We hire out remote-controlled demolition machines with our own crews, and we pay for every repair ourselves. We need a small tracked machine with an arm and a breaker for strip-out work inside buildings, so that nobody has to stand beside falling concrete.

1. Quantity: 120 machines a year.
2. The arm carries tools of up to 140 kg, mount included, out to full reach, and the machine stays steady while it does so.
3. Reach to the tool's point is at least 3.3 m from the centre of swing. The arm swings through at least 220° without the machine being moved.
4. Each machine comes with a breaker of at least 200 J a blow. One person can change the tool without spanners.
5. It drives through a doorway 900 mm clear.
6. Ready to work, with its breaker, it weighs no more than 1,250 kg, the limit of the goods lifts we use.
7. It runs at 11 kW from a 400 V three-phase site socket, IEC 60309, 32 A, through a trailing cable.
8. It travels at 2.2 km/h or more.
9. It works indoors and outdoors from -20 to 40 °C, in dust and spray, and can break all day at 40 °C.
10. The operator carries the controls and stands clear. If the signal is lost, the machine stops within 0.5 s. No single electrical fault may prevent a stop.
11. Our own workshop can renew a worn arm or leg joint without welding or machining.
12. Price aim: €75,000 each, breaker included. Moulds, patterns and dies together may cost no more than €30,000.

The maker is a plate fabrication and turning shop. Its laser cuts steel up to 10 mm; thicker plate goes to a rougher plasma table. It has no moulding machines.

The designer's answer:

**What 140 kg at full reach does to a machine this small**

I budget 950 kg for the carrier and 100 kg for the breaker with its mount: 1,050 kg, or 10.3 kN. With the arm at full stretch, a 140 kg tool and the arm's own weight put about 6.2 kN m on the first pivot. I size for 6.9 kN m, to allow for tools whose weight sits further out (both estimates). That moment sizes the lift cylinder, the slewing ring and the footprint.

The supply sets the rest. A 28 cc pump at 1,450 rpm gives 40.6 L/min, and I cap the pressure at 165 bar.

**Five choices that fix the layout**

| Question | Chosen | Alternative, at the brief's limits | Why it loses |
|---|---|---|---|
| Standing firm | Four folding legs | Tracks set out to the full 900 mm | Sideways at full reach, about 5.1 kN m tips it and 3.4 kN m holds it |
| Arm | Three links: 630, 1,165 and 825 mm | Two links of 1.07 m | With the first link leaned fully back, the elbow stands 1.5 m up instead of 1.18 m |
| Joint drive | Hydraulic cylinders | Electric spindles | The lift joint alone needs 60 kN × 85 mm/s = 5.1 kW, and the breaker still needs a pump |
| Oil to turret and arm | 12 hoses through the slewing ring | Rotary union with 12 ways | 220° needs no endless swing, so the union is cost without use |
| Motor and pump | Lengthwise, low in the chassis | Crosswise | The set is about 710 mm long; two 180 mm tracks in a 900 mm doorway leave 540 mm |

**Lifting by pulling**

Cylinder 1 lies behind the first arm and lifts by retracting. A rod in tension cannot buckle, so 30 mm is enough for a steady pull: 60 kN / 707 mm² = 85 MPa, and 60 kN / 366 mm² = 164 MPa in the 21.6 mm neck at the piston, against a yield of about 345 MPa. Fatigue in that neck, with the piston tightened to 320 N m, and buckling when the cylinder presses the arm down with up to 82 kN must be worked out before release; either may ask for a thicker rod. The thin rod also leaves more piston area on the pulling side. The 73 mm bore with 38 mm rod used elsewhere would pull only 50 kN, so this cylinder gets a 79.4 mm bore.

| Axis | Needed | Available |
|---|---|---|
| Arm 1 | 6.9 kN m / 0.115 m = 60 kN | 70 kN pull |
| Arm 2 | about 5.4 kN m / 0.154 m = 35 kN | 69 kN push |
| Arm 3 | about 2.5 kN m / 0.098 m = 26 kN | 52 kN push |
| Tool tilt | about 0.9 kN m | 23 kN pull × 0.054 m = 1.2 kN m |
| Slew, machine tilted 10° | about 1.3 kN m | 1.9 kN m; the brake holds 450 N m × 87/17 = 2.3 kN m |
| Each leg, whole machine of 1,130 kg on one foot | 11.1 kN × 0.55 m = 6.1 kN m | 69 kN × 0.091 m = 6.3 kN m |
| Each track, 15° ramp | 0.18 kN m before rolling drag | 0.59 kN m |

The levers for the arms and the tool tilt are the shortest in their travel. A 140 kg tool leaves the legs no margin: 11.5 kN × 0.55 m = 6.3 kN m. The load on the worst foot is still to be calculated, and may need a larger leg cylinder. Load-holding valves sit on every cylinder, so a burst hose does not drop the arm or a leg.

The slewing ring is a bought four-point ball ring of 472 mm. At a tipping moment of 7.2 kN m, its twelve inner M10 screws see at most 4 × 7.2 / (12 × 0.384) = 6.3 kN each. The first arm is a box of 7.9 mm sides, with 9.5 mm doublers from the toe that carries cylinder 2 past the main pivot. I estimate 160 MPa there when cylinder 2 stalls, against a yield of 355 MPa; the welds' fatigue life isn't shown yet and must be calculated.

**Joints that the hirer can renew**

Every arm and leg pin turns in two pressed bronze bushes. The pin itself must not turn in its fork, because a worn fork would need welding and boring. So the end cap draws a slit sleeve up a cone on the pin and locks it there. The bushes are turned oversize by the amount that pressing closes them, so they need no reaming.

A loose bronze washer, 3 mm thick, lies at each side of every joint. Without it the side faces themselves would wear, and heavy wear there would need welding. In the bosses of arms, link and legs the washer lies in a seat 2 mm deep and stands 1 mm proud, so the forks need not be wider; the cylinder eyes are 6 mm shorter to make room. Grease holds the washers while a joint goes together.

**A breaker fed by the same pump**

Supply pressure always pushes up under the piston's land. A spool then puts the same pressure on the larger face above the land, and the difference, 478 mm², drives the blow. I estimate 240 J over 47 mm, 900 times a minute, on 39 L/min at a mean 135 bar. That is 39 × 135 / 600 = 8.8 kW of oil power. With the pump's losses, 3.6 kW of blows and 6.2 kW of heat make 9.8 kW, inside the motor's 11 kW.

The mount hooks over one pair of trunnions, swings up under a second pair and is held by one 25 mm pin with a clip. Two flat-face couplings free the hoses.

**Pieces, materials and what each process asks**

| Family | Material | Process | Effect on the shape |
|---|---|---|---|
| Chassis, turret, arms | S355 plate | Cut, welded, then bored | Sides stay at 9.5 mm or less for the laser; thicker plates go to plasma, and their fits are machined afterwards |
| Tray, deck, tank, cabinet | S235 sheet | Laser and bend | Open folds; the corners of tank and cabinet are closed by welding |
| Hood | ASA, 3.7 mm | Thermoformed, routed | 3° draft on the sides, 15 mm outer radii |
| Breaker body | Ductile iron | Sand-cast over a core, machined | Draft both ways from one parting |
| Leg shoes | Cast steel | Sand-cast | Tapered edge, then welded on |
| Pins | 42CrMo4 | Turned, hardened, ground | Plain shank with a cone |
| Barrels, rods | S355 | Honed tube; chromed bar | Screwed glands, so seals can be changed |
| Breaker piston, spool, sleeve | 42CrMo4 | Turned, hardened, ground | Round, but for the sleeve's drilled ports |
| Sprockets | 450 HB wear plate | Plasma-cut | Flat, screwed to a hub |
| Control box | PA12 | Laser-sintered | No mould at 120 a year |

The €30,000 tooling limit decides the hood and control box: injection moulds for both would not fit inside it. The price aim keeps the structure in S355 plate instead of aluminium.

Motor, pump, travel and slew motors, valve bank, coolers, tracks, slewing ring and seals are bought.

**Heat, hoses and the trailing cable**

Steady breaking leaves an estimated 6.2 kW in the oil. A 4 kW fan cooler and a 3 kW cooler in the bell housing carry 7 kW with oil at 80 °C in 40 °C air. The tank measures only about 21 L outside, half a minute of pump flow, so cooling depends on the coolers.

Each hose that passes through the ring hangs in a bight beside the pump, which pays out as the turret turns. The tool hoses run up the first arm and along the second. The mains cable leaves about 1 m up at the rear, away from tracks and legs.

The stop circuit feeds valve bank, contactor coil and slew brake through two relays in series. One is held by the processor. The other is held by a timer that only received radio packets keep up, and it drops 0.3 s after the last one.

The slew brake's wire shares the turret lead with the lamp supply, so it has contacts of its own on both relays. On shared contacts, a short in that lead would feed valve bank and contactor past both relays. With its own, the short reaches only the brake coil, whose return the processor cuts, and the processor refuses the next start because it finds the wire live.

**Building it and getting back in**

1. Weld the tub and machine the ring seat. Weld on the leg forks, already bored in line, then the tray.
2. Fit tracks and legs, then raise the motor and pump from below on their belly plate.
3. Fit tank, valve bank and cabinet, then ring and turret.
4. Close deck and hood, hang the arms, and hook on the breaker.

The arm is first moved forward, clear of the hood. Two screws free the guard hoop, which lifts out; rubber latches then release the hood. The idler draws back 25 mm to let a track off.

**Check against the brief**

| Need | Verdict |
|---|---|
| 140 kg at full reach | Lifting force met by calculation. Steadiness not met, and to be tested: straight ahead, about 4.7 kN m tips it and 5.4 kN m holds it. That margin is thin, and a 140 kg tool with its weight far out uses it up: 4.7 + 0.7 = 5.4 kN m. The front legs must stand further ahead, by an amount to be worked out so that such a tool is at most three quarters of the load that tips the machine; this adds length and weight, and the lowered arm must still clear the legs |
| Reach 3.3 m | Met: 3.6 m with the chisel pressed home |
| Swing 220° | Met: 245° |
| Breaker 200 J | To be tested; 240 J estimated |
| Tool change | Met: one clipped pin, two couplings |
| 900 mm doorway | Met: 792 mm over the folded shoes |
| 1,250 kg | To be weighed. The budget is 1,050 kg, but adding up the pieces gives 1,098 kg dry, about 1,130 kg with oil |
| 11 kW, 32 A socket | Met at rated load: 21 + 1 = 22 A. Not met at full flow and full pressure: 11.2 kW before losses overloads the motor. Pump or valve bank needs a power limit, which isn't in the model yet |
| 2.2 km/h | Met by calculation: 54 rpm × 0.784 m = 2.5 km/h, on 34 L/min |
| -20 to 40 °C, dust, spray, all-day breaking | To be tested; 7 kW of cooling against 6.2 kW |
| Controls carried, operator clear | Carried: a radio box on a waist belt. Its range inside buildings is to be tested |
| Stop in 0.5 s, single fault | Both to be tested; the timer takes 0.3 s of the 0.5 s. The fault to prove is a short in the turret lead between the lamp supply and the brake's wire: with separate relay contacts it must leave valve bank and contactor dead |
| Joint renewal | Met: bushes press out, pins unscrew, and loose washers take the wear at the joints' sides. Those in the bosses must be renewed before 3 - 2 = 1 mm has worn away |
| 120 a year, €75,000, €30,000 tooling | Not costed; prices for parts, moulds and patterns must be in before release. Plate structure, the formed hood, the sintered control box and plain hoses through the ring serve it |

Trade-offs I accept:
- On its tracks the machine has only 57 mm under the belly bolts.
- Motor and pump come out downwards, so the machine must be raised on stands.
- Apart from the switches below, the joints have no position sensors; the operator steers by sight.

Driving down ramps with the arm out ahead is still to be tested, and I don't accept that risk. Switches on arm and legs must let the tracks run only with the arm drawn in, and let it further out only while all four legs are down, as it could also tip the machine at a standstill; how far in has to be worked out for a 15° ramp.

The model that follows has neither the front legs further ahead nor the switches on arm and legs yet. Both hold up its release, because people could be hurt.

design.py (build123d, millimetres) builds the pieces and their assembly, and ends with product, the parts list, where each made piece names the folder of its shop programs. Its other words: bodies: what moves as one, the first standing still; joins: how the copies of a body hold; joints: a tree, each at 0 in the pose drawn; stops: copies that meet at the end of a range; loops: pins that close a linkage; couples: gears, screws, belts and cables; cables: drawn only; order: each copy with the way it comes from, and how far; show: about six seconds of the product at work; yearly: how many are made in a year; spec: the ratings, loads, sizes and flows of such a product; drives: what moves each axis; tools: tool points with their payload; harnesses: wires and cables with their ends, holds and runs, cut to length. Part 1 of 5:

FILE: design.py
"""Remote-controlled tracked demolition robot: 11 kW, four legs, three-part arm, hydraulic breaker."""

import functools
from collections import defaultdict, namedtuple
from math import acos, atan2, cos, degrees, dist, hypot, pi, radians, sin, sqrt, tan

from build123d import *


# Stock plate
T2, T3, T5, T6, T8, T10, T13, T16, T19, T25 = 1.9, 3.04, 4.76, 6.35, 7.94, 9.53, 12.7, 15.88, 19.05, 25.4
BEND_R = {T2: 2.5, T3: 6, T5: 8, T6: 10, T10: 16}

# Pivots: a narrow member lies in a fork, and a wide fork is of heavy plate
NARROW = 108
NARROW_IN = NARROW - 2 * T8
FORK = NARROW + 2 * T10
FORK_IN = FORK - 2 * T8
WIDE = FORK_IN + 2 * T16
BOSS_W = NARROW + 2
RING_D = {30: 48, 40: 64}  # rings that double a fork's plates round the pin
BOSS_D = {30: 56, 40: 64}
WASHER_T, WASHER_D, BOSS_RIM = 3, {30: 48, 40: 56}, 2  # loose wear washers; BOSS_W and the widths of the cylinder eyes are taken over them
BUSH_WALL, BUSH_L, PRESS, PLAY, WELD_GAP = 3, 30, 0.08, 0.08, 0.4
CAP_T, CAP_RIM, CAP_GAP, CONE_L, CONE_DRAW, SLIT_W = 6, 18, 0.5, 10, 1.5, 1.6  # the cap bears on the pin's sleeve, and stays clear of the fork
EYE_FLAT = 25

# Tracks
TRACK_Y, TRACK_Z, TRACK_W = 285, 202, 180
TRACK_PITCH, SPROCKET_TEETH, STRAIGHT_LINKS = 56, 14, 15
SPROCKET_X = -545
WHEELBASE = TRACK_PITCH * STRAIGHT_LINKS
IDLER_X = SPROCKET_X + WHEELBASE
TRACK_IN, TRACK_OUT, LUG_H, HORN_H, CORE_D = 121, 143, 13, 21, 20
HUB_D, HUB_L, HUB_BOLT_R, COVER_BOLT_R = 150, 72, 85, 58
SHAFT_D, KEY_W, KEY_TOP = 32, 10, 19.3  # orbital motor shaft with a DIN 6885 key
TRAVEL_BOLTS = [(x, y) for x in (-52, 52) for y in (-52, 52)]
BEAM_X0, BEAM_X1, BEAM_NOSE, BEAM_Z0, BEAM_Z1, BEAM_W = -352, 305, 402, 130, 270, 150
BEAM_IN = BEAM_W - 2 * T6
WINDOW = (103, 202, 88, 82)
ROLLER_X, ROLLER_R, ROLLER_W = -135, 72, 120
ROLLER_Z = TRACK_Z - TRACK_IN + ROLLER_R
IDLER_W, FORK_W, FORK_H, FORK_BACK = 84, 136, 76.2, 145
BULKHEAD_X, GUIDE_X0, GUIDE_PLAY, THROAT_X = -46, 125, 0.6, IDLER_X - 145  # the idler draws back 25 to let the track off
RECOIL_L, BEARING_W, WHEEL_SEAL_W = 94, 15, 7
BEARING_DEPTH = BEARING_W + WHEEL_SEAL_W + 2

# Chassis
FLOOR_Z, SEAT_Z, TRAY_Z = 115, 472, 475
SEAT_CUT = T19 - T16  # both seats of the slewing ring are sunk after welding: the floor bears it, and the wall centres it
SEAT_TOP = SEAT_Z + SEAT_CUT
BEAM_PAD, BEAM_PADS = (140, 88.9, 31.75), [(-262, 194), (232, 194)]
PAD_BOLTS = [(x, y) for x in (-50, 50) for y in (-26, 26)]
WALL_CLIPS, SEAT_CLIPS = [(-140, 403), (70, 403)], {"rear seat": ((-180, 155), 0), "side seat": ((35, 155), 0), "front seat": ((136, 82), -90)}
SIDE_Y = TRACK_Y - BEAM_W / 2 - BEAM_PAD[2]
SIDE_IN = SIDE_Y - T10
FLOOR_X0, FLOOR_X1, SEAT_X0, SEAT_X1 = -685, 410, -250, 440
NOSE_RUN, NOSE_RISE, NOSE_PLATE_L = 40, 132, 55
BELLY_BOLTS = [(x, y) for x in (-300, -90, 140, 350) for y in (-152, 152)]

# Legs, as (outward, up) from the centre line at the floor
LEG_X = {"rear": -805, "front": 578}
LEG_HINGE, LEG_BASE, LEG_PIN = (240, 280), (160, 434), (745, 84)
LEG_L = dist(LEG_HINGE, LEG_PIN)
LEG_FOLD, LEG_WEB = 104, -56
SHOE_AT, SHOE_L, SHOE_W, SHOE_T = 790, 160, 156, 22
COVER_W, COVER_TOP, ROD_GUARD_W, SADDLE_TOP = 148, 49.5, 137, 44.5
SADDLE_HOLES, SADDLE_X = (38, 62), 70
LEG_SADDLE_Z, TILT_SADDLE_Z = 47, 28

# Deck, tray, hood and hoop
BODY_Y, DECK_Z, DECK_X0, DECK_X1, DECK_TONGUE = 335, 522, -214, 432, -262
DECK_POSTS, INFILL_POSTS, DECK_SLOT = [(405, -45), (405, 45)], [(-190, -200), (-190, 200)], 486
TRAY_X, TRAY_TOP, RIM_SLOPE = -710, 660, 16.3
HOOD_LINE = [(-247, DECK_Z), (-322, 862), (-482, 934), (-586, 902), (-638, 864), (TRAY_X, TRAY_TOP)]
WING_TIP, WING_KNEE, WING_Y = (-124, DECK_Z), (-277, 660), 245
WING_VENTS, VENT_H, VENT_LEAN, VENT_R = [(-196, 532, 38), (-216, 560, 27)], 18, 20, 3.5  # lower rear corner and width; the corners are round
HOOD_WALL, HOOD_R, HOOD_DRAFT, SEAM_PLAY = 3.7, 15, 3, 0.1
OVAL = (-506, 838, 108, 60)
HOOP_X, HOOP_D, HOOP_WALL, HOOP_R, HOOP_LEAN = -668, 42.4, 3.2, 110, 14
HOOP_KNEE, HOOP_TOP = 660, 1010
SOCKET_D, SOCKET_Z, SOCKET_L, SOCKET_DEPTH = 56, 392, 184, 150
HOOP_Y = BODY_Y + SOCKET_D / 2
HOOD_LATCH, DECK_LATCH = ((-527, 492), (-466, 636)), ((-320, 468), (-190, 468))  # anchor, keeper
LATCH_T = 11
HOOD_GUIDE_X, HOOD_GUIDE_Y = -360, 305
SUPPORT_TIP, SUPPORT_CLIP = -685, (-668, 1000)

# Turret
RING_H, RING_R, RING_SPLIT, RING_BOLTS = 56, 236, 205, 12
RING_IN_BOLT_R, RING_OUT_BOLT_R = 192, 222
MODULE, PINION_TEETH, RING_TEETH, PINION_W = 4, 17, 87, 40
SLEW_MOTOR_R, SLEW_MOTOR_ANGLE = MODULE * (RING_TEETH - PINION_TEETH) / 2, -84
SAE_A_PILOT, SAE_A_BOLTS, SAE_B_PILOT, SAE_B_BOLTS = 82.55, 106.4, 101.6, 146
SLEW, STOP_R, STOP_BAR, STOP_MITRE, BUFFER = 122.5, 140, (38.1, 44.45), 14, (40, 30)
TURRET_Z, TURRET_R = SEAT_Z + RING_H, 240
TURRET_TOP, TURRET_UNDER = TURRET_Z + T16, TURRET_Z - SEAT_CUT
WELL_X, WELL_Y, COLLAR_X, COLLAR_T = (-114, 152), 58, -54, 12  # the turret's opening, for the hoses and the toe of the first arm
RISERS, LANES = (-72, -96), {"slew": 45, "arm 2": 31, "arm 3": 17, "tool": 0, "tool tilt": -17, "arm 1": -31}  # where the hoses rise: x, and to the right
SLEW_NIPPLES = [polar(MODULE * RING_TEETH / 2, 40), polar(RING_OUT_BOLT_R, 45)]  # over the teeth, and over the raceway's grease hole
STAND_X, STAND_Y, STAND_R, STAND_H = 15, 139, 70, 192
STAND_BOLTS = [(STAND_X + x, z) for x in (-97, 97) for z in (572, 665)]
RELIEF_AT, RELIEF_H, RELIEF_BOLTS = (-138, 594), 92, [(-19, 34), (19, -28)]
LEAD_X, LEAD_Y, LAMP_PLUG_Y = 45, 86, 20
LAMP_GUARD = (112, 100, 160)

# Arm: pivots as (along, across) on each link; angles above the forward horizontal
ARM1_AT, ARM1_L, ARM1_ANGLE = (80, 735), 630, 133.5
ARM2_L, ARM2_ANGLE = 1165, 30
ARM3_L, ARM3_ANGLE = 825, -34
TOOL_ANGLE, ROCKER_ANGLE = 11, 14
TURRET_PIN = (-150, 745)
HORN, TOE = (670, 86), (-153, -60)
BELLY_ROD, BELLY_BASE = (263, -76), (437, -88)
HEEL, CREST, ROCKER_AT = (154, -175), (8, 94), (718, 0)
ROCKER_ROD, ROCKER_LINK = (195, 59), (283, 0)
HOLDER_LINK, LOCK_AT, LOCK_D, HOOK_WINDOW = (120, -78), (52, -62), 25, (82, -146)
HOLDER_Z, HOOK_Z, HOOK_T, TRUNNION_END = 82, 99, T25, 126.5
ARM2_R, COUPLING_AT, COUPLING_Z = 45, (815, -10), 84
RANGES = {"arm 1": (-103.5, 1), "arm 2": (-33, 57), "arm 3": (-32, 87), "tool tilt": (-65, 55)}

# Breaker, from the top of its flange
BREAKER_AT, BREAKER_L, FLANGE_L, FLANGE_W, FLANGE_T = (57, -188), 640, 285, 270, 20
FLANGE_BOLTS = [(x, y) for x in (-118, 118) for y in (-72, 0, 72)]
BREAKER_ROWS = [(-10, 98, 80), (-52, 72, 62), (-250, 70, 62), (-430, 60, 57), (-480, 60, 57), (-500, 64, 60), (-560, 64, 60), (-568, 68, 64), (-615, 66, 62), (-BREAKER_L, 58, 55)]
ACCUMULATOR_X, ACCUMULATOR_Z, ACCUMULATOR_D, ACCUMULATOR_BOLT_R, ACCUMULATOR_T, GAS_VALVE_AT = -86, -172, 152, 63, 26, (20, 0)
PORT_X, PORT_Y, PORT_Z, GAUGE_X, PAD_Y, GAUGE_Z = 30, 78, -135, 15, 100, -178
PISTON_D, NOSE_D, TAIL_D, PISTON_FLOOR, PISTON_STROKE, OVERRUN = 50, 47, 40, -260, 64, 14
LAND_L, LAND_GROOVE, PLUG_D, PLUG_L, PLUG_ROOF, PLUG_END = 80, (42, 66), 56, 25, -9, -102
VALVE_AT, VALVE_D, VALVE_TOP, VALVE_FLOOR, FINE_M20, FINE_M36 = (46, 30), 33, -64, -186, (20, 1.5), (36, 1.5)
SPOOL_D, SPOOL_FOOT, SPOOL_TRAVEL, VALVE_PORT, VALVE_PORTS, LAPPED = 20, (22, 12), 12, 8, 6, 0.04
RETURN_WAY_AT, EXHAUST_Z, DRIVE_Z, SUPPLY_Z, RETURN_Z, PILOT_Z, LIFT_Z = (50, -12), -82, -114, -158, -182, -198, -243
THROTTLE_D, THROTTLE_Z, THROTTLE_L = 19.6, DRIVE_Z + 10, 2
TAIL_DRAIN_Z, TAIL_SEAL_Z, NOSE_DRAIN_Z, NOSE_SEAL_Z, STEP_SEAL = -88, -80, -282, -340, (8, 4.2)
CHISEL_D, CHISEL_TOP, CHISEL_L, CHISEL_TRAVEL, CHISEL_HEAD = 45, -474, 421, 40, (35, 26)
RETAINER_Y, RETAINER_Z, RETAINER_D, RETAINER_LOCK_X = -24, -532, 20, -38
G14, G12, G34, G1 = (13.16, 1.337), (20.96, 1.814), (26.44, 1.814), (33.25, 2.309)  # pipe threads: diameter, pitch

# Power pack and cabinet
MOTOR_X, MOTOR_H, MOUNT_H, BELL_L = -10, 132, 30, 130
MOTOR_Z = FLOOR_Z + MOUNT_H + MOTOR_H
MOTOR_FEET = [(x, y) for x in (89, 267) for y in (-108, 108)]  # IEC 132M feet
MOTOR_BOLT_R, MOTOR_SPIGOT = 132.5, 230  # IEC flange FF265
BAY_Z = TRAY_Z + T8
TANK_AT, TANK = (-535, -172), (240, 290, 300)
TANK_BOLTS = [(-138, -110), (-138, 110), (138, -130), (30, 163)]
TANK_PORTS = {"filter": (-10, 75), "breather": (15, -80), "sensor": (70, -5)}
SUCTION_AT, DRAIN_AT, EMPTYING_AT, SIGHT_Z, BAFFLE_X = (72, 85), (-10, 112), (25, -110), 240, 22
TANK_RIM, TANK_GASKET = 22, (2, 1.7)  # the gasket free and squeezed
TANK_SCREWS = [(x, y) for x in (-108, -36, 36, 108) for y in (-132, -44, 44, 132) if max(abs(x), abs(y)) > 100]
BANK_X, BANK_FACE, BANK_PITCH, BANK_ROWS = -375, 32, 36, (72, 34)  # two rows of ports on its front, in reach of a spanner with the hood off
BANK_BOLTS = [(x, y) for x in (-16, 16) for y in (-262, 262)]
HOSE_DROP, RETURN_HOLES = (-335, -260), [(-468, 62), (-545, 120)]
COOLER_AT, COOLER, COOLER_BOLTS = (159, 572), (280, 168, 63), [(y, z) for y in (-130, 130) for z in (-60, 60)]
COOLER_PORTS, BELL_COOLER_PORTS = [(100, 66), (-100, 66)], [(114, 48), (114, 12)]
SHELF_AT, SHELF = (-516, 165), (182, 270, 205)
CABINET_AT, CABINET, CABINET_MOUNT_H = (-522, 165), (230, 280, 120), 15
CABINET_FEET = [(-68, -105), (-45, 105), (85, -105), (85, 105)]
CABINET_Z = BAY_Z + SHELF[2] + CABINET_MOUNT_H
ISOLATOR_AT, STARTER_AT, SUPPLY_AT, BOARD_AT, AERIAL_AT = (0, -56), (0, -111), (-70, 35), (30, 55), (40, -10)
EARTH_STUDS, LID_STUD = [(-88, -114), (92, -45), (-33, -14), (-36, 120)], (-20, 60)
GLAND_Z, ENTRIES = 50, {"oil": (5, 94), "turret": (25, 70), "valves": (45, 94), "fan": (65, 70), "stop": (85, 94)}
BOARD, BOARD_HOLES, STANDOFF_H = (90, 130), [(x, y) for x in (-40, 40) for y in (-60, 60)], 10
STOP_AT, RAIL_X, RAIL_H, RAIL_TIES, SHELF_CLIPS = (0, 610), -296, 160, (112, 142), {"fan": (41, 45), "stop": (41, 85)}
MAINS_D, LEAD_D = 13.4, 6.4

# The trailing cable's plug on the floor
PLUG_AT, PLUG_HEADING = (-1032, -1040), -98

# Control box
BOX_AT, BOX_TURN, BOX_TILT, BOX_W, BOX_H, BOX_WALL, LID_H = (338, -200), -21, 9, 256, 112, 3, 18
STICKS, BOX_STOP, BOX_SWITCH = [(22, -88), (22, 88)], (58, 0), (-42, 10)
BOX_SOCKET = (-42, -28)
BOX_SCREWS = [(x, y) for x in (-72, 66) for y in (-55, 55)]
SENDER, SENDER_Z, SENDER_HOLES = (64, 90), -84, [(x, y) for x in (-27, 27) for y in (-40, 40)]

S355, S235, C45, CRMO = "structural steel S355", "mild steel S235", "steel C45", "alloy steel 42CrMo4"
TEAL, YELLOW, OCHRE, GREY, BLACK = "#1b414d paint", "#e9c30a paint", "#c9a62c paint", "#434b56 paint", "#26272b paint"
ZINC, DARK_STEEL = "zinc steel", "blackened steel"


# ---------------------------------------------------------------- Frames

def polar(radius, angle):
    return radius * cos(radians(angle)), radius * sin(radians(angle))


def circle_of(radius, count, start=0):
    return [polar(radius, start + 360 * k / count) for k in range(count)]


def heading(a, b):
    return degrees(atan2(b[1] - a[1], b[0] - a[0]))


def spot(frame, x=0, y=0, z=0):
    return tuple((frame * Pos(x, y, z)).position)


def way(frame, x, y, z):
    return tuple(round(v, 6) for v in (Vector(spot(frame, x, y, z)) - frame.position).normalized())


def flat(frame, point):
    return spot(frame, *point)[:2]


def link_frame(at, angle):
    return Pos(*at) * Rot(0, 0, angle)


def toward(a, b):
    return link_frame(a, heading(a, b))


# The arm is laid out in the side plane: X forward, Y up, Z along the pins to the right-hand side.
SIDE = Location(Plane.XZ)
ARM1 = link_frame(ARM1_AT, ARM1_ANGLE)
ARM2 = link_frame(flat(ARM1, (ARM1_L, 0)), ARM2_ANGLE)
ARM3 = link_frame(flat(ARM2, (ARM2_L, 0)), ARM3_ANGLE)
TOOL = link_frame(flat(ARM3, (ARM3_L, 0)), TOOL_ANGLE)
ROCKER = link_frame(flat(ARM3, ROCKER_AT), ROCKER_ANGLE)
LINK = toward(flat(ROCKER, ROCKER_LINK), flat(TOOL, HOLDER_LINK))
LINK_L = dist(flat(ROCKER, ROCKER_LINK), flat(TOOL, HOLDER_LINK))
LEG = toward(LEG_HINGE, LEG_PIN)
BREAKER = SIDE * TOOL * Pos(*BREAKER_AT) * Rot(-90, 0, 0)
SLEW_MOTOR_AT = polar(SLEW_MOTOR_R, SLEW_MOTOR_ANGLE)
FLIP, ALONG_X, ALONG_Y = Rot(180, 0, 0), Rot(0, 90, 0), Rot(-90, 0, 0)
UP, DOWN, AHEAD, ASTERN, LEFT, RIGHT = (0, 0, 1), (0, 0, -1), (1, 0, 0), (-1, 0, 0), (0, 1, 0), (0, -1, 0)

# Cylinders: honed tube and rod sizes; closed length, stroke and the base's inner face from the base pin
Tube = namedtuple("Tube", "name bore outside rod seal thread stud")
LARGE, MEDIUM, SMALL = Tube("73", 73.03, 82.55, 38, 46, 77, 24), Tube("63", 63.5, 76.2, 38, 46, 68, 24), Tube("50", 50.8, 63.5, 28, 34, 55, 20)
LIFT = Tube("79", 79.38, 88.9, 30, 36, 83, 24)  # cylinder 1 lifts by pulling: 70 kN, against 60 kN for the full payload at full reach
Ram = namedtuple("Ram", "name tube closed stroke base")
RAM1 = Ram("Cylinder 1", LIFT, 506, 360, 33)
RAM2 = Ram("Cylinder 2", LARGE, 542, 392, 33)
RAM3 = Ram("Cylinder 3", MEDIUM, 539, 399.5, 33)
RAM4 = Ram("Cylinder 4", SMALL, 686, 208, 121)
LEG_RAM = Ram("Leg cylinder", LARGE, 411, 271.5, 33)
PRESSURE = 165  # bar
SPIGOT_L, PISTON_L, GLAND_IN, GLAND_THREAD, COLLAR_L, PORT_H, ELBOW_H, ELBOW_L = 8, 26, 33, 16, 11, 18, 10, 45
PORT_STUD, O_RING_Z, BACK_UP_Z, ROD_SEAL_Z, WIPER_Z = 12, -28, -26, -6, 5  # the stud is that of ISO 1179 G1/4
PORT_D, PORT_SPIGOT, SPANNER_D, SPANNER_DEPTH = 5, (10, 3), 6, 5


def barrel_length(ram):
    return SPIGOT_L + PISTON_L + ram.stroke + GLAND_IN


def port_places(ram):
    """As (along, side): over the piston's relieved ends at each end of its stroke, where its seal never comes."""
    base_side = -1 if ram is RAM2 else 1  # cylinder 2's base sweeps close over the turret, so that port faces the first arm
    return (SPIGOT_L + 4, base_side), (barrel_length(ram) - GLAND_IN - 4, 1)


def rim_z(x):
    """Height of the sloping seam between tray and hood."""
    return TRAY_TOP - (x - TRAY_X) * tan(radians(RIM_SLOPE))


# ---------------------------------------------------------------- Shared sketches and features

PIECES, SHAPES = {}, {}


def piece(name, entry):
    def listed(make):
        PIECES[name], SHAPES[name] = entry, functools.cache(make)
        return SHAPES[name]
    return listed


def made(name, material, finish, **more):
    return piece(name, {"folder": name.lower().replace(" ", "_"), "material": material, "finish": finish, **more})


def bought(name, sold_as, material, finish, grams, **more):
    return piece(name, {"bought": sold_as, "material": material, "finish": finish, "grams": grams, **more})


def thread(male, size, start, end):
    return {"male": male, "d": size[0], "pitch": size[1], "from": list(start), "to": list(end)}


def wrapped(*circles):
    """The outline of a band laid anticlockwise round circles (x, y, r): r < 0 is a hollow, r = 0 a corner."""
    runs = []
    for (x0, y0, r0), (x1, y1, r1) in zip(circles, circles[1:] + circles[:1]):
        out = Vector(polar(1, heading((x0, y0), (x1, y1)) - degrees(acos((r0 - r1) / hypot(x1 - x0, y1 - y0)))))
        runs.append((Vector(x0, y0) + out * r0, Vector(x1, y1) + out * r1))
    edges = []
    for (start, end), (after, _) in zip(runs, runs[1:] + runs[:1]):
        edges.append(Edge.make_line(start, end))
        if (after - end).length > 1e-6:
            edges.append(Edge.make_tangent_arc(end, end - start, after))
    return Face(Wire(edges))


def rounded(*corners):
    """A polygon, anticlockwise, of corners (x, y) or (x, y, radius)."""
    circles = []
    for before, corner, after in zip(corners[-1:] + corners[:-1], corners, corners[1:] + corners[:1]):
        turn = (heading(corner, after) - heading(before, corner) + 180) % 360 - 180
        radius = (corner[2] if len(corner) > 2 else 0) * (1 if turn > 0 else -1)
        dx, dy = polar(radius / cos(radians(turn / 2)), heading(before, corner) + 90 + turn / 2)
        circles.append((corner[0] + dx, corner[1] + dy, radius))
    return wrapped(*circles)


def oblong(x0, x1, y0, y1, radius=0):
    return rounded((x0, y0, radius), (x1, y0, radius), (x1, y1, radius), (x0, y1, radius))


def slot(a, b, width):
    return wrapped((*a, width / 2), (*b, width / 2))


def disc(diameter):
    return Face(Wire.make_circle(diameter / 2))


def folded(path, t):
    """The section of a bent sheet that lies to the left of the path."""
    near, far = [], []
    for k, point in enumerate(path):
        into = heading(path[k - 1], point) if k else heading(point, path[1])
        turn = (heading(point, path[k + 1]) - into + 180) % 360 - 180 if k < len(path) - 1 else 0
        dx, dy = polar(t / cos(radians(turn / 2)), into + 90 + turn / 2)
        near.append((*point, (BEND_R[t] + t * (turn > 0)) * bool(turn)))
        far.append((point[0] + dx, point[1] + dy, (BEND_R[t] + t * (turn < 0)) * bool(turn)))
    return rounded(*near, *far[::-1])


def tie_slots():
    """Two slots for a cable tie round a cable that runs along Y."""
    return [slot((x, -3), (x, 3), 5) for x in (-6, 6)]


def holes(points, diameter):
    return [(*point, diameter) for point in points]


def plate(outline, t, bores=(), windows=()):
    """A flat piece on z = 0, with round holes (x, y, d) and windows."""
    with BuildPart() as part:
        with BuildSketch():
            add(outline)
            for diameter in sorted({bore[2] for bore in bores}):
                with Locations([(x, y) for x, y, size in bores if size == diameter]):
                    Circle(diameter / 2, mode=Mode.SUBTRACT)
            if windows:
                add(windows, mode=Mode.SUBTRACT)
        extrude(amount=t)
    return part.part


def channel(side, web, width, t, windows=(), bores=(), opens=-1):
    """A U along X with its web's outer face at Y = web, cut to the side outline."""
    lip, half = web + opens * 600, opens * width / 2
    with BuildPart() as part:
        with BuildSketch(Plane.ZY):
            add(folded([(-half, lip), (-half, web), (half, web), (half, lip)], t))
        extrude(amount=1000, both=True)
        add(Pos(0, 0, -width) * plate(side, 2 * width, bores, windows), mode=Mode.INTERSECT)
    return part.part


def turned(*profile):
    """A piece revolved about Z from (diameter, z) points."""
    with BuildPart() as part:
        with BuildSketch(Plane.XZ):
            Polygon(*[(diameter / 2, z) for diameter, z in profile], align=None)
        revolve(axis=Axis.Z)
    return part.part


def blended(*corners):
    """A piece revolved about Z from corners (diameter, z) or (diameter, z, radius), anticlockwise."""
    with BuildPart() as part:
        with BuildSketch(Plane.XZ):
            add(rounded(*[(diameter / 2, *rest) for diameter, *rest in corners]))
        revolve(axis=Axis.Z)
    return part.part


def sleeve(bore, outside, z0, z1, edge=0.8):
    wide = 2 * edge
    return turned((bore + wide, z0), (outside - wide, z0), (outside, z0 + edge), (outside, z1 - edge), (outside - wide, z1), (bore + wide, z1), (bore, z1 - edge), (bore, z0 + edge))


def rod(diameter, start, end):
    along = Vector(end) - Vector(start)
    return Solid.make_cylinder(diameter / 2, along.length, Plane(start, z_dir=along))


def post(diameter, z0, z1, at=(0, 0)):
    return rod(diameter, (*at, z0), (*at, z1))


def block(x0, x1, y0, y1, z0, z1, radius=0):
    return Solid.extrude(Pos(0, 0, z0) * oblong(x0, x1, y0, y1, radius), (0, 0, z1 - z0))


def hexagon(flats, z0, z1):
    return Solid.extrude(Pos(0, 0, z0) * rounded(*circle_of(flats / sqrt(3), 6)), (0, 0, z1 - z0))


def built(adds, cuts=()):
    """Features added, then features cut away."""
    with BuildPart() as part:
        add(list(adds))
        if cuts:
            add(list(cuts), mode=Mode.SUBTRACT)
    return part.part


PITCH = {3: 0.5, 4: 0.7, 5: 0.8, 6: 1, 8: 1.25, 10: 1.5, 12: 1.75, 20: 2.5}
TWIST_POINT = 0.3  # of a 118 degree drill, in diameters


def metric(d):
    return d, PITCH[d]


def drilled(diameter, depth, point=0.18):
    """A blind hole down from z = 0, with the drill's point: 0.18 diameters long on a carbide drill."""
    return turned((0, 0), (0, -depth - point * diameter), (diameter, -depth), (diameter, 0))


@functools.cache
def tapped(d, depth):
    return built([post(d, -depth, 0), drilled(round(d - PITCH[d] + 0.01, 1), depth + 3 * PITCH[d])])


@functools.cache
def countersunk(d):
    """The seat of an ISO 10642 screw whose head is flush at z = 0."""
    clear = {6: 6.6, 8: 9, 10: 11}[d]
    return turned((0, 0), (0, -20), (clear, -20), (clear, (clear - 2.24 * d) / 2), (2.24 * d, 0))


def keyway(z0, z1, play=0):
    return block(0, KEY_TOP - 3 * play, -KEY_W / 2 + play / 2, KEY_W / 2 - play / 2, z0, z1)


def gear(teeth, inner, outer, thinner):
    """Involute teeth of 20 degrees between two radii, one of them on +X."""
    pitch_r = MODULE * teeth / 2
    base_r = pitch_r * cos(radians(20))

    def half(radius):
        roll = acos(min(base_r / radius, 1))
        return degrees((pi * MODULE / 2 - thinner) / (2 * pitch_r) + tan(radians(20)) - radians(20) - tan(roll) + roll)

    low = max(inner, base_r)
    radii = [low + (outer - low) * share for share in (0, 0.12, 0.35, 0.65, 1)]
    edges, foot = [], half(low) + degrees(1.45 / inner) * (inner < low)
    for mid in (360 * k / teeth for k in range(teeth)):
        for side in (-1, 1):
            edges.append(Edge.make_spline([Vector(polar(r, mid + side * half(r))) for r in radii]))
            if inner < low:
                flank, knee = (Vector(polar(r, mid + side * half(low))) for r in (low, inner + 2.1))
                edges += [Edge.make_line(flank, knee), Edge.make_tangent_arc(knee, knee - flank, polar(inner, mid + side * foot))]
        edges.append(Edge.make_three_point_arc(*[polar(outer, mid + side * half(outer)) for side in (-1, 0, 1)]))
        edges.append(Edge.make_three_point_arc(polar(inner, mid + foot), polar(inner, mid + 180 / teeth), polar(inner, mid + 360 / teeth - foot)))
    return Face(Wire.combine(edges)[0])


def bent_bar(points, radius, diameter, bore=0):
    with BuildPart() as part:
        with BuildLine() as path:
            start = Vector(points[0])
            for before, corner, after in zip(points, points[1:], points[2:]):
                into, out = (Vector(corner) - Vector(before)).normalized(), (Vector(after) - Vector(corner)).normalized()
                back = radius * tan(radians(into.get_angle(out) / 2))
                Line(start, Vector(corner) - into * back)
                start = Vector(corner) + out * back
                TangentArc(Vector(corner) - into * back, start, tangent=into)
            Line(start, points[-1])
        with BuildSketch(Plane(points[0], z_dir=Vector(points[1]) - Vector(points[0]))):
            Circle(diameter / 2)
            if bore:
                Circle(bore / 2, mode=Mode.SUBTRACT)
        sweep(path=path.wire())
    return part.part


# ---------------------------------------------------------------- Standard parts

KEY = {3: 2.5, 4: 3, 5: 4, 6: 5, 8: 6, 10: 8, 12: 10}
FLATS = {4: 7, 6: 10, 8: 13, 10: 16, 12: 18, 20: 30}


def cap_screw(d, length):
    head = {3: 5.5, 4: 7, 5: 8.5, 6: 10, 8: 13, 10: 16, 12: 18}[d]
    return built([turned((0, -length), (d - 1.2, -length), (d, 0.6 - length), (d, 0), (head, 0), (head, 0.9 * d), (0.9 * head, d), (0, d))], [hexagon(KEY[d], 0.45 * d, d)])


def hex_bolt(d, length):
    return built([turned((0, -length), (d - 1.2, -length), (d, 0.6 - length), (d, 0), (0, 0)), hexagon(FLATS[d], 0, {6: 4, 8: 5.3, 10: 6.4, 12: 7.5}[d])])


def flush_screw(d, length):
    return built([turned((0, -length), (0.8 * d, -length), (d, 0.1 * d - length), (d, -0.62 * d), (2.24 * d, 0), (0, 0))], [hexagon(KEY[d] - 1, -0.44 * d, 0)])


def button_screw(d, length):
    head = {3: 5.7, 4: 7.6, 6: 10.5, 8: 14}[d]
    return built([turned((0, -length), (0.8 * d, -length), (d, 0.1 * d - length), (d, 0), (head, 0), (head, 0.08 * d), (0.9 * head, 0.22 * d), (0.5 * head, 0.55 * d), (0, 0.55 * d))], [hexagon(0.62 * d, 0.2 * d, d)])


def tapping_screw(d, length):
    return turned((0, -length), (0.6, -length), (d, 0.8 * d - length), (d, 0), (1.9 * d, 0), (1.9 * d, 0.48 * d), (1.24 * d, 0.83 * d), (0, 0.83 * d))


def nut(d, high, collar=0):
    return built([hexagon(FLATS[d], 0, high), post(0.9 * FLATS[d], 0, high + collar)], [post(d, 0, high + collar)])


def standard(name, sold_as, make, *sizes, **more):
    piece(name, {"bought": sold_as, **more})(functools.partial(make, *sizes))


# The screws of pins, axles, sprockets, motors, slewing ring and accumulator also go in with medium thread lock.
standard("Pin screw", "ISO10642 M8x20", flush_screw, 8, 20)
standard("Guard screw with thread lock", "ISO7380 M6x16", button_screw, 6, 16, finish=DARK_STEEL)
standard("Flush screw", "ISO10642 M6x16", flush_screw, 6, 16, finish=DARK_STEEL)
standard("Axle screw", "ISO10642 M10x25", flush_screw, 10, 25)
standard("Roller bolt", "ISO4017 M12x170", hex_bolt, 12, 170, finish=DARK_STEEL)
standard("Sprocket screw", "ISO4762 M8x30", cap_screw, 8, 30, finish=DARK_STEEL)
standard("Travel motor screw", "ISO4762 M10x25", cap_screw, 10, 25)
standard("Ring screw", "ISO4762 M10x50", cap_screw, 10, 50)
standard("Flange screw", "ISO4762 M12x30", cap_screw, 12, 30, finish=DARK_STEEL)
standard("Stand bolt with thread lock", "ISO4017 M8x12", hex_bolt, 8, 12, finish=DARK_STEEL)
standard("Bolt M8x16 with thread lock", "ISO4017 M8x16", hex_bolt, 8, 16)
standard("Bolt M8x20", "ISO4017 M8x20", hex_bolt, 8, 20)
standard("Block screw", "ISO4762 M8x100", cap_screw, 8, 100)
standard("Deck screw with thread lock", "ISO7380 M8x16", button_screw, 8, 16)
standard("Bolt M12x30 with thread lock", "ISO4017 M12x30", hex_bolt, 12, 30, finish=DARK_STEEL)
standard("Accumulator screw", "ISO4762 M10x35", cap_screw, 10, 35, finish=DARK_STEEL)  # class 12.9, tightened to 42 kN against 16 kN of pressure on each
standard("Screw M6x8", "ISO7380 M6x8", button_screw, 6, 8)
standard("Screw M6x12 with thread lock", "ISO7380 M6x12", button_screw, 6, 12)
standard("Keeper screw with nylon patch", "ISO7380 M6x12", button_screw, 6, 12)  # liquid thread lock would crack the hood
standard("Screw M4x8", "ISO7380 M4x8", button_screw, 4, 8)
standard("Board screw", "ISO7380 M3x6", button_screw, 3, 6)
standard("Case screw", "TAPPING 2.9x9.5", tapping_screw, 2.9, 9.5)
standard("Keeper washer", "ISO7093 M6", turned, (6.4, 0), (18, 0), (18, 1.6), (6.4, 1.6))
standard("Lock nut M12", "ISO7040 M12", nut, 12, 10.8, 3.6)
standard("Tension nut", "ISO4032 M20", nut, 20, 18)
standard("Tension lock nut", "ISO4035 M20", nut, 20, 10)
standard("Tension rod", "ROD M20x220", turned, (0, -220), (20, -220), (20, 0), (0, 0))
standard("Standoff", "STANDOFF M3x10", turned, (3, 0), (4.2, 0), (4.2, STANDOFF_H), (3, STANDOFF_H))
standard("Clinch nut", "CLINCH M4", turned, (4, -0.9), (5.4, -0.9), (5.4, 0), (7.9, 0), (7.9, 2), (4, 2))
standard("Bearing inner ring", "BEARING 6205", turned, (25, 0), (33.6, 0), (33.6, 15), (25, 15))
standard("Bearing outer ring", "BEARING 6205", turned, (33.8, 0), (52, 0), (52, 15), (33.8, 15))


# ---------------------------------------------------------------- Pins, bushes and bosses

def pin(d, grip):
    """An expanding pin, headed at z = 0: its cap drives a slit sleeve up the cone, which locks it in the fork against turning and play."""
    shank, head, end = d - PLAY, d + CAP_RIM, grip + CAP_GAP - CONE_DRAW
    with BuildPart() as part:
        add(turned((0, -CAP_T), (head - 3, -CAP_T), (head, 1.5 - CAP_T), (head, 0), (shank, 0), (shank, end - CONE_L - 1), (d - 2, end - CONE_L), (d - 4, end), (0, end)))
        add(Pos(0, 0, end) * tapped(8, 18), mode=Mode.SUBTRACT)
    return part.part


def pin_sleeve(d):
    """From the cap at z = 0"""
    bore = d - 4 - 2 * CONE_DRAW / CONE_L
    return built([turned((bore, 0), (bore + 2, -CONE_L), (d - 0.6, -CONE_L), (d, 0.6 - CONE_L), (d, 0))], [block(0, d, -SLIT_W / 2, SLIT_W / 2, -CONE_L, 0)])


def pin_cap(d):
    head = d + CAP_RIM
    with BuildPart() as part:
        Cylinder(head / 2, CAP_T, align=(Align.CENTER, Align.CENTER, Align.MIN))
        chamfer(part.edges().sort_by(Axis.Z)[-1], 1.5)
        add(Pos(0, 0, CAP_T) * countersunk(8), mode=Mode.SUBTRACT)
    return part.part


def plain_bush(d):
    """As turned: pressing it in closes the bore to d."""
    return sleeve(d + PRESS, d + 2 * BUSH_WALL + PRESS, -BUSH_L, 0, 0.5)


def wear_washer(d):
    return plate(disc(WASHER_D[d]), WASHER_T, [(0, 0, d + 0.5)])


def nipple_seat(outside, side):
    return Location(Plane(Vector(side) * outside / 2, x_dir=UP, z_dir=side))


def bush_housing(d, width, side, outside, rim=0):
    """Grease comes in from one side, between the two bushes. A wear washer lies on each end, in a boss within a rim"""
    face = width / 2 - WASHER_T
    with BuildPart() as part:
        add(sleeve(d + 2 * BUSH_WALL, outside, -face - rim, face + rim))
        if rim:
            add([post(WASHER_D[d] + 1, face, width), post(WASHER_D[d] + 1, -width, -face)], mode=Mode.SUBTRACT)
        add(nipple_seat(outside, side) * post(6, -outside / 2, 0), mode=Mode.SUBTRACT)
    return part.part


# Cylinder eyes as (width, the side that a grease gun reaches, outside diameter)
EYES = {"Eye wide": (BOSS_W, LEFT, BOSS_D[30]), "Eye middle": (91, LEFT, BOSS_D[30]), "Leg eye": (91, ASTERN, BOSS_D[30]), "Leg rod eye": (75.2, ASTERN, BOSS_D[30]), "Eye narrow": (72, ASTERN, BOSS_D[30]), "Cylinder 1 eye": (72, RIGHT, BOSS_D[40])}
GRIPS = {"Pin 30 narrow": NARROW, "Pin 30 fork": FORK, "Pin 30 wide": WIDE, "Pin 30 holder": 2 * TRUNNION_END, "Pin 40 fork": FORK + 2 * T6, "Pin 40 wide": WIDE, "Pin 40 holder": 2 * TRUNNION_END}


def cross_tube(width, side, outside):
    """A cylinder's eye, with a flat on +X that is welded to the base or the rod."""
    with BuildPart() as part:
        add(bush_housing(30, width, side, outside))
        with Locations((EYE_FLAT, 0, 0)):
            Box(10, outside, width, align=(Align.MIN, Align.CENTER, Align.CENTER), mode=Mode.SUBTRACT)
    return part.part


@made("Pin sleeve 30", C45, DARK_STEEL)
def make_pin_sleeve_30():
    return pin_sleeve(30)


@made("Pin sleeve 40", C45, DARK_STEEL)
def make_pin_sleeve_40():
    return pin_sleeve(40)


@made("Fork ring 30", S355, TEAL)
def make_fork_ring_30():
    return plate(disc(RING_D[30]), T10, [(0, 0, 30)])  # inside the fork


@made("Fork ring 40", S355, TEAL)
def make_fork_ring_40():
    return plate(disc(RING_D[40]), T6, [(0, 0, 40)])


for d, make in ((30, make_fork_ring_30), (40, make_fork_ring_40)):
    piece(f"Leg ring {d}", {**PIECES[f"Fork ring {d}"], "finish": GREY})(make)


@made("Pin 30 narrow", CRMO, ZINC)
def make_pin_30_narrow():
    return pin(30, GRIPS["Pin 30 narrow"])


@made("Pin 30 fork", CRMO, ZINC)
def make_pin_30_fork():
    return pin(30, GRIPS["Pin 30 fork"])


@made("Pin 30 wide", CRMO, ZINC)
def make_pin_30_wide():
    return pin(30, GRIPS["Pin 30 wide"])


@made("Pin 30 holder", CRMO, ZINC)
def make_pin_30_holder():
    return pin(30, GRIPS["Pin 30 holder"])


@made("Pin 40 fork", CRMO, ZINC)
def make_pin_40_fork():
    return pin(40, GRIPS["Pin 40 fork"])


@made("Pin 40 wide", CRMO, ZINC)
def make_pin_40_wide():
    return pin(40, GRIPS["Pin 40 wide"])


@made("Pin 40 holder", CRMO, ZINC)
def make_pin_40_holder():
    return pin(40, GRIPS["Pin 40 holder"])


@made("Pin cap 30", S355, "#56666c paint")
def make_pin_cap_30():
    return pin_cap(30)


@made("Bush 30", "phosphor bronze", "bronze")
def make_bush_30():
    return plain_bush(30)


@made("Wear washer 30", "phosphor bronze", "bronze")
def make_wear_washer_30():
    return wear_washer(30)


@made("Boss 30", S355, TEAL)
def make_boss_30():
    return bush_housing(30, BOSS_W, AHEAD, BOSS_D[30], BOSS_RIM)


@made("Pin cap 40", S355, "#56666c paint")
def make_pin_cap_40():
    return pin_cap(40)


@made("Bush 40", "phosphor bronze", "bronze")
def make_bush_40():
    return plain_bush(40)


@made("Wear washer 40", "phosphor bronze", "bronze")
def make_wear_washer_40():
    return wear_washer(40)


@made("Boss 40", S355, TEAL)
def make_boss_40():
    return bush_housing(40, BOSS_W, AHEAD, BOSS_D[40], BOSS_RIM)


piece("Leg boss", {**PIECES["Boss 40"], "finish": GREY})(make_boss_40)


@made("Eye narrow", S355, TEAL)
def make_eye_narrow():
    return cross_tube(*EYES["Eye narrow"])


@made("Eye middle", S355, TEAL)
def make_eye_middle():
    return cross_tube(*EYES["Eye middle"])


@made("Eye wide", S355, TEAL)
def make_eye_wide():
    return cross_tube(*EYES["Eye wide"])


@made("Leg eye", S355, TEAL)
def make_leg_eye():
    return cross_tube(*EYES["Leg eye"])


@made("Leg rod eye", S355, TEAL)
def make_leg_rod_eye():
    """Wider than the narrow eye, as a leg's sides are thinner than an arm's"""
    return cross_tube(*EYES["Leg rod eye"])


@made("Cylinder 1 eye", S355, TEAL)
def make_cylinder_1_eye():
    return cross_tube(*EYES["Cylinder 1 eye"])


GREASE_NIPPLE_D = 6  # thread, major diameter
GREASE_NIPPLE_DEEP = 5.5  # length of the thread
GREASE_NIPPLE_AF = 7  # hexagon, across flats
GREASE_NIPPLE_BODY = 3  # height of the hexagon
GREASE_NIPPLE_ANGLE = 0  # the head's lean from the thread's axis
GREASE_NIPPLE_Z = 3  # height at which the head's axis leaves the thread's
GREASE_NIPPLE_OUT = 0  # along the head's axis to its foot
GREASE_NIPPLE_HEAD = 6.5  # diameter of the head's bead, which the coupler grips


@bought("Grease nipple", "grease nipple M6, DIN 71412 A, straight", ZINC, ZINC, 3.1, threads=[thread(True, metric(GREASE_NIPPLE_D), (0, 0, -GREASE_NIPPLE_DEEP), (0, 0, 0))])
def make_grease_nipple():
    lean = radians(GREASE_NIPPLE_ANGLE)
    along = (sin(lean), 0, cos(lean))
    with BuildPart() as nipple:
        Cylinder(GREASE_NIPPLE_D / 2, GREASE_NIPPLE_DEEP, align=(Align.CENTER, Align.CENTER, Align.MAX))
        chamfer(nipple.edges().group_by(Axis.Z)[0], 0.6)
        with BuildSketch():
            RegularPolygon(GREASE_NIPPLE_AF / 2, 6, major_radius=False, rotation=30)  # a flat faces +x
        extrude(amount=GREASE_NIPPLE_BODY)
        with BuildSketch(Plane(origin=(0, 0, GREASE_NIPPLE_Z), x_dir=(along[2], 0, -along[0]), z_dir=(0, -1, 0))):  # half the head
            f = GREASE_NIPPLE_OUT
            Polygon((0, 0), (3, 0), (3, f), (2.45, f + 1.4), (2.45, f + 2.8), (GREASE_NIPPLE_HEAD / 2, f + 3.8), (GREASE_NIPPLE_HEAD / 2, f + 4.9), (1.6, f + 7.5), (0, f + 7.5), align=None)
        revolve(axis=Axis((0, 0, GREASE_NIPPLE_Z), along))
        with Locations(Plane(origin=(0, 0, GREASE_NIPPLE_Z), x_dir=(along[2], 0, -along[0]), z_dir=along).offset(GREASE_NIPPLE_OUT + 7.5)):
            Cylinder(1, 1, mode=Mode.SUBTRACT)
            with Locations((0, 0, -0.9)):
                Sphere(0.9)  # the ball that closes it
        with Locations((0, 0, -GREASE_NIPPLE_DEEP)):
            Cylinder(1.25, GREASE_NIPPLE_DEEP + GREASE_NIPPLE_Z, align=(Align.CENTER, Align.CENTER, Align.MIN), mode=Mode.SUBTRACT)
    return nipple.part


# ---------------------------------------------------------------- Cylinders, built along Z with the ports on +Y

def barrel(ram):
    tube, length = ram.tube, barrel_length(ram)
    with BuildPart() as part:
        add(turned((tube.bore, 0), (tube.outside - 4, 0), (tube.outside, 2), (tube.outside, length), (tube.thread, length),
                   (tube.thread, length - GLAND_THREAD - 3), (tube.thread - 1.5, length - GLAND_THREAD - 3), (tube.bore, length - GLAND_THREAD - 7)))  # a lead-in of 15 to 20 degrees for the seals
        for z, side in port_places(ram):
            add([rod(d, (0, side * (tube.outside / 2 - depth), z), (0, side * tube.outside, z)) for d, depth in (PORT_SPIGOT, (PORT_D, 12))], mode=Mode.SUBTRACT)
    return part.part


def barrel_thread(ram):
    return [thread(False, (ram.tube.thread, 1.5), (0, 0, barrel_length(ram)), (0, 0, barrel_length(ram) - GLAND_THREAD))]


def rod_length(ram):
    return ram.closed - ram.base - SPIGOT_L - EYE_FLAT


def piston_rod(ram):
    d, stud, length = ram.tube.rod, ram.tube.stud, rod_length(ram)
    # The arm hangs on cylinder 1, so its rod is friction-welded to the eye over its whole section: 85 MPa at full reach. The others are bevelled for an arc weld.
    end = [(d, length)] if ram is RAM1 else [(d, length - 3.5), (d - 7, length)]
    # Cylinder 1's lead-in for the seals is short, and leaves a wide shoulder that its piston is tightened against with 320 N m
    narrower, long = (1.4, 2) if ram is RAM1 else (3, 4)
    return turned((0, 1), (stud - 2, 1), (stud, 2), (stud, PISTON_L - 4), (stud - 2.4, PISTON_L - 4), (stud - 2.4, PISTON_L), (d - narrower, PISTON_L), (d, PISTON_L + long), *end, (0, length))


def cylinder_base(ram):
    tube, long = ram.tube, ram.base - EYE_FLAT
    return turned((0, -long), (tube.outside - 8, -long), (tube.outside, 4 - long), (tube.outside, -2), (tube.outside - 4, 0), (tube.bore - 0.5, 0), (tube.bore - 0.5, SPIGOT_L - 1), (tube.bore - 2.5, SPIGOT_L), (0, SPIGOT_L))


def spanner_places(inside, outside):
    """Two holes for a pin spanner, midway across a ring."""
    return circle_of((inside + outside) // 4, 2)


def piston(tube):
    """Screwed onto the rod with a thread lock that also seals."""
    d, groove, end = tube.bore - 0.3, tube.bore - 9, tube.bore - 4
    blank = turned((tube.stud, 0), (end, 0), (end, 5), (d - 1, 5), (d, 5.5), (d, 9), (groove, 9), (groove, 17), (d, 17), (d, PISTON_L - 5.5), (d - 1, PISTON_L - 5), (end, PISTON_L - 5), (end, PISTON_L), (tube.stud, PISTON_L))
    return built([blank], [Pos(*at) * FLIP * drilled(SPANNER_D, SPANNER_DEPTH, TWIST_POINT) for at in spanner_places(tube.stud, tube.bore)])


def gland(tube):
    """Its shoulder is at z = 0: collar above, thread and O-ring below. Inside, the guide lies in the oil, then come the rod seal and, at the face, the wiper."""
    nose, groove, collar, guide, lip = tube.bore - 0.2, tube.bore - 4.8, min(tube.outside + 2, 88), tube.rod + 0.1, tube.rod + 3.5
    blank = turned((guide, -GLAND_IN), (nose - 2, -GLAND_IN), (nose, 1 - GLAND_IN), (nose, O_RING_Z - 2), (groove, O_RING_Z - 2), (groove, BACK_UP_Z + 1.4), (nose, BACK_UP_Z + 1.4), (nose, -GLAND_THREAD),
                   (tube.thread - 2, -GLAND_THREAD), (tube.thread, 1 - GLAND_THREAD), (tube.thread, -3), (tube.thread - 2.5, -3), (tube.thread - 2.5, 0), (collar, 0), (collar, COLLAR_L - 2), (collar - 4, COLLAR_L),
                   (lip, COLLAR_L), (lip, WIPER_Z + 4.5), (tube.seal, WIPER_Z + 4.5), (tube.seal, WIPER_Z), (guide, WIPER_Z), (guide, ROD_SEAL_Z + 7), (tube.seal, ROD_SEAL_Z + 7), (tube.seal, ROD_SEAL_Z), (guide, ROD_SEAL_Z))
    return built([blank], [Pos(*at, COLLAR_L) * drilled(SPANNER_D, SPANNER_DEPTH, TWIST_POINT) for at in spanner_places(tube.seal, tube.outside)])


def gland_thread(tube):
    return [thread(True, (tube.thread, 1.5), (0, 0, -3), (0, 0, -GLAND_THREAD))]


def rod_thread(ram):
    return [thread(True, (ram.tube.stud, 1.5), (0, 0, 1), (0, 0, PISTON_L - 4))]


def piston_thread(tube):
    return [thread(False, (tube.stud, 1.5), (0, 0, 0), (0, 0, PISTON_L))]


@made("Cylinder 1 barrel", S355, TEAL, threads=barrel_thread(RAM1))
def make_cylinder_1_barrel():
    return barrel(RAM1)


@made("Cylinder 1 rod", S355, "chrome", threads=rod_thread(RAM1))
def make_cylinder_1_rod():
    return piston_rod(RAM1)


@made("Cylinder 2 barrel", S355, TEAL, threads=barrel_thread(RAM2))
def make_cylinder_2_barrel():
    return barrel(RAM2)


@made("Cylinder 2 rod", S355, "chrome", threads=rod_thread(RAM2))
def make_cylinder_2_rod():
    return piston_rod(RAM2)


@made("Cylinder 3 barrel", S355, TEAL, threads=barrel_thread(RAM3))
def make_cylinder_3_barrel():
    return barrel(RAM3)


@made("Cylinder 3 rod", S355, "chrome", threads=rod_thread(RAM3))
def make_cylinder_3_rod():
    return piston_rod(RAM3)


@made("Cylinder 4 barrel", S355, TEAL, threads=barrel_thread(RAM4))
def make_cylinder_4_barrel():
    return barrel(RAM4)


@made("Cylinder 4 rod", S355, "chrome", threads=rod_thread(RAM4))
def make_cylinder_4_rod():
    return piston_rod(RAM4)


@made("Leg cylinder barrel", S355, TEAL, threads=barrel_thread(LEG_RAM))
def make_leg_cylinder_barrel():
    return barrel(LEG_RAM)


@made("Leg cylinder rod", S355, "chrome", threads=rod_thread(LEG_RAM))
def make_leg_cylinder_rod():
    return piston_rod(LEG_RAM)


@made("Cylinder base 73", S355, TEAL)
def make_cylinder_base_73():
    return cylinder_base(RAM2)


@made("Piston 73", "ductile iron", "cast iron", threads=piston_thread(LARGE))
def make_piston_73():
    return piston(LARGE)


@made("Gland 73", "ductile iron", TEAL, threads=gland_thread(LARGE))
def make_gland_73():
    return gland(LARGE)


@made("Cylinder base 79", S355, TEAL)
def make_cylinder_base_79():
    return cylinder_base(RAM1)


@made("Piston 79", "ductile iron", "cast iron", threads=piston_thread(LIFT))
def make_piston_79():
    return piston(LIFT)


@made("Cylinder 1 gland", "ductile iron", TEAL, threads=gland_thread(LIFT))
def make_cylinder_1_gland():
    return gland(LIFT)


@made("Cylinder base 63", S355, TEAL)
def make_cylinder_base_63():
    return cylinder_base(RAM3)


@made("Piston 63", "ductile iron", "cast iron", threads=piston_thread(MEDIUM))
def make_piston_63():
    return piston(MEDIUM)


@made("Gland 63", "ductile iron", TEAL, threads=gland_thread(MEDIUM))
def make_gland_63():
    return gland(MEDIUM)


@made("Cylinder base 50", S355, TEAL)
def make_cylinder_base_50():
    return cylinder_base(RAM4)


@made("Piston 50", "ductile iron", "cast iron", threads=piston_thread(SMALL))
def make_piston_50():
    return piston(SMALL)


@made("Gland 50", "ductile iron", TEAL, threads=gland_thread(SMALL))
def make_gland_50():
    return gland(SMALL)


@made("Port boss", S355, TEAL)
def make_port_boss():
    """G1/4 port; its spigot stands in the barrel's wall."""
    spigot, depth = PORT_SPIGOT[0] - 0.2, PORT_SPIGOT[1] - 0.3
    return turned((PORT_D, -depth), (spigot, -depth), (spigot, 0), (22, 0), (22, PORT_H), (G14[0], PORT_H), (G14[0], 3.8), (11.8, 3.8), (11.8, 1.5), (PORT_D, 1.5))


def seal_ring(bore, outside, width):
    return turned((bore, 0), (outside, 0), (outside, width), (bore, width))


def o_ring(bore, cord):
    with BuildPart() as part:
        Torus((bore + cord) / 2, cord / 2)
    return part.part


def wiper(tube):
    """Its foot snaps into the gland, and its lip stands out past the face."""
    return turned((tube.rod + 0.6, 0), (tube.seal, 0), (tube.seal, 4.3), (tube.rod + 3.3, 4.3), (tube.rod + 3.3, 6), (tube.rod + 0.6, 8), (tube.rod - 0.6, 8), (tube.rod + 0.6, 4.3))


for size in (LIFT, LARGE, MEDIUM, SMALL):
    bought(f"Back-up ring {size.name}", f"back-up ring for O-ring {size.bore - 4.8:.0f} x 3, NBR 90", "rubber NBR", "black rubber", 1)(functools.partial(seal_ring, size.bore - 4.8, size.bore, 1.4))
    bought(f"Piston seal {size.name}", f"double-acting piston seal {size.bore} x 8, NBR", "rubber NBR", "black rubber", 9)(functools.partial(seal_ring, size.bore - 9, size.bore + 1, 7))
    standard(f"Gland O-ring {size.name}", f"ORING {size.bore - 4.8:.0f}x3", o_ring, round(size.bore - 4.8), 3)

for size in (LARGE, LIFT, SMALL):
    bought(f"Rod seal {size.rod}", f"rod seal {size.rod} x {size.seal} x 6, NBR", "rubber NBR", "black rubber", size.rod // 10)(functools.partial(seal_ring, size.rod - 1, size.seal, 6))
    bought(f"Rod wiper {size.rod}", f"snap-in rod wiper {size.rod} x {size.seal} x 8, NBR 90", "rubber NBR", "black rubber", size.rod // 10)(functools.partial(wiper, size))


@bought("Load-holding valve", "pilot-operated load-holding valve, banjo type G1/4, 250 bar", "steel", ZINC, 160, threads=[thread(True, G14, (0, 0, 0), (0, 0, -PORT_STUD))])
def make_load_holding_valve():
    tail = [rod(11, (0, 0, ELBOW_H), (20, 0, ELBOW_H)), rod(17, (20, 0, ELBOW_H), (ELBOW_L, 0, ELBOW_H))]
    return built([block(-13, 13, -15, 15, 0, 19, 1), hexagon(17, 19, 23), post(G14[0], -PORT_STUD, 0), *tail], [post(PORT_D, -PORT_STUD, ELBOW_H + 3), rod(PORT_D + 1, (0, 0, ELBOW_H), (ELBOW_L, 0, ELBOW_H))])


# ---------------------------------------------------------------- Chassis

LEG_PLATE_X = {"rear": LEG_X["rear"] + FORK / 2, "front": LEG_X["front"] - FORK / 2}
SILL_Z = FLOOR_Z + T10


@made("Chassis side", S355, BLACK)
def make_chassis_side():
    rear, front, chin, top = LEG_PLATE_X["rear"], LEG_PLATE_X["front"], SILL_Z + NOSE_RISE, SEAT_Z - T16
    outline = rounded((FLOOR_X0, SILL_Z), (FLOOR_X1, SILL_Z), (FLOOR_X1 + NOSE_RUN, chin, 15), (front, chin), (front, 390), (SEAT_X1 - 20, 390, 15), (SEAT_X1 - 20, top),
                      (SEAT_X0, top), (SEAT_X0, TRAY_Z), (TRAY_X + 15, TRAY_Z), (TRAY_X + 15, 390, 15), (rear, 390), (rear, chin), (FLOOR_X0 - NOSE_RUN, chin, 10))
    motor = [(SPROCKET_X + x, TRACK_Z + y, 10) for x, y in TRAVEL_BOLTS] + [(SPROCKET_X, TRACK_Z, 110.5)]
    return plate(outline, T10, motor + [(x + dx, z + dz, 13.5) for x, z in BEAM_PADS for dx, dz in PAD_BOLTS] + holes(WALL_CLIPS, 6))


@made("Chassis floor", S355, BLACK)
def make_chassis_floor():
    hatch = [oblong(-345, 385, -136, 136, 12), oblong(MOTOR_X - 30, MOTOR_X + 30, -154, 154, 8)]
    return plate(oblong(FLOOR_X0, FLOOR_X1, -SIDE_Y - 10, SIDE_Y + 10, 5), T10, holes(BELLY_BOLTS, 8), hatch)


@made("Belly plate", S355, BLACK)
def make_belly_plate():
    return plate(oblong(-365, 402, -172, 172, 20), T6, holes(BELLY_BOLTS + [(MOTOR_X + x, y) for x, y in MOTOR_FEET], 9) + [(-200, 0, 20)], [slot((-120, y), (-50, y), 11) for y in range(-66, 67, 22)])


@made("End grille", S355, BLACK)
def make_end_grille():
    vents = [slot((35, y), (120, y), 14) for y in range(-120, 121, 30)]
    return plate(oblong(2, hypot(NOSE_RUN, NOSE_RISE), -SIDE_IN, SIDE_IN), T6, windows=vents)


STOP_ANGLE, SEAT_RINGS, TURRET_RINGS = SLEW_MOTOR_ANGLE + 180, (336, 2 * RING_SPLIT), (402, 2 * RING_R + 0.1)


@made("Ring seat", S355, BLACK)
def make_ring_seat():
    outline = rounded((SEAT_X0, -220, 10), (150, -220, 60), (240, -190, 60), (SEAT_X1 - 18, -190, 10), (SEAT_X1 - 18, 190, 10), (240, 190, 60), (150, 220, 60), (SEAT_X0, 220, 10))
    well = disc(264) - Rot(0, 0, STOP_ANGLE) * oblong(STOP_R - 26, 200, -100, 100)
    blank = plate(outline, T19, holes(circle_of(RING_IN_BOLT_R, RING_BOLTS), 10) + holes([at for at, _ in SEAT_CLIPS.values()], 6), [well, oblong(250, 370, -90, 90, 30)])
    return built([blank], [Pos(0, 0, T16) * seal_ring(*SEAT_RINGS, SEAT_CUT)])


INFILL_Z = DECK_Z - T3 - T5


def seat_post(top):
    return built([post(25, 0, top - SEAT_TOP)], [Pos(0, 0, top - SEAT_TOP) * tapped(8, 16)])


@made("Deck post", S355, BLACK)
def make_deck_post():
    return seat_post(DECK_Z - T3)


@made("Infill post", S355, BLACK)
def make_infill_post():
    return seat_post(INFILL_Z)


def buffer_seat(side):
    """On a mitred end of the slew stop, with Z out of it."""
    return Rot(0, 0, side * STOP_MITRE) * Pos(STOP_R, -side * BUFFER[1] / 2, RING_H / 2 - SEAT_CUT) * Rot(-90 * side, 0, 0)


@made("Slew stop", S355, BLACK)
def make_slew_stop():
    """About the slew axis. One stands on the ring seat with a buffer at each end, and two hang under the turret"""
    wide, high = STOP_BAR
    return built([block(STOP_R - wide / 2, STOP_R + wide / 2, -40, 40, 0, high)], [buffer_seat(side) * cut for side in (-1, 1) for cut in (post(120, 0, 40), tapped(8, 12))])


@bought("Slew buffer", "polyurethane stop buffer 40 x 30, 92 Shore A, M8 stud, 200 J", "rubber", "black rubber", 70, threads=[thread(True, metric(8), (0, 0, 0), (0, 0, -10))])
def make_slew_buffer():
    return built([post(BUFFER[0], 0, BUFFER[1]), post(8, -10, 0)])
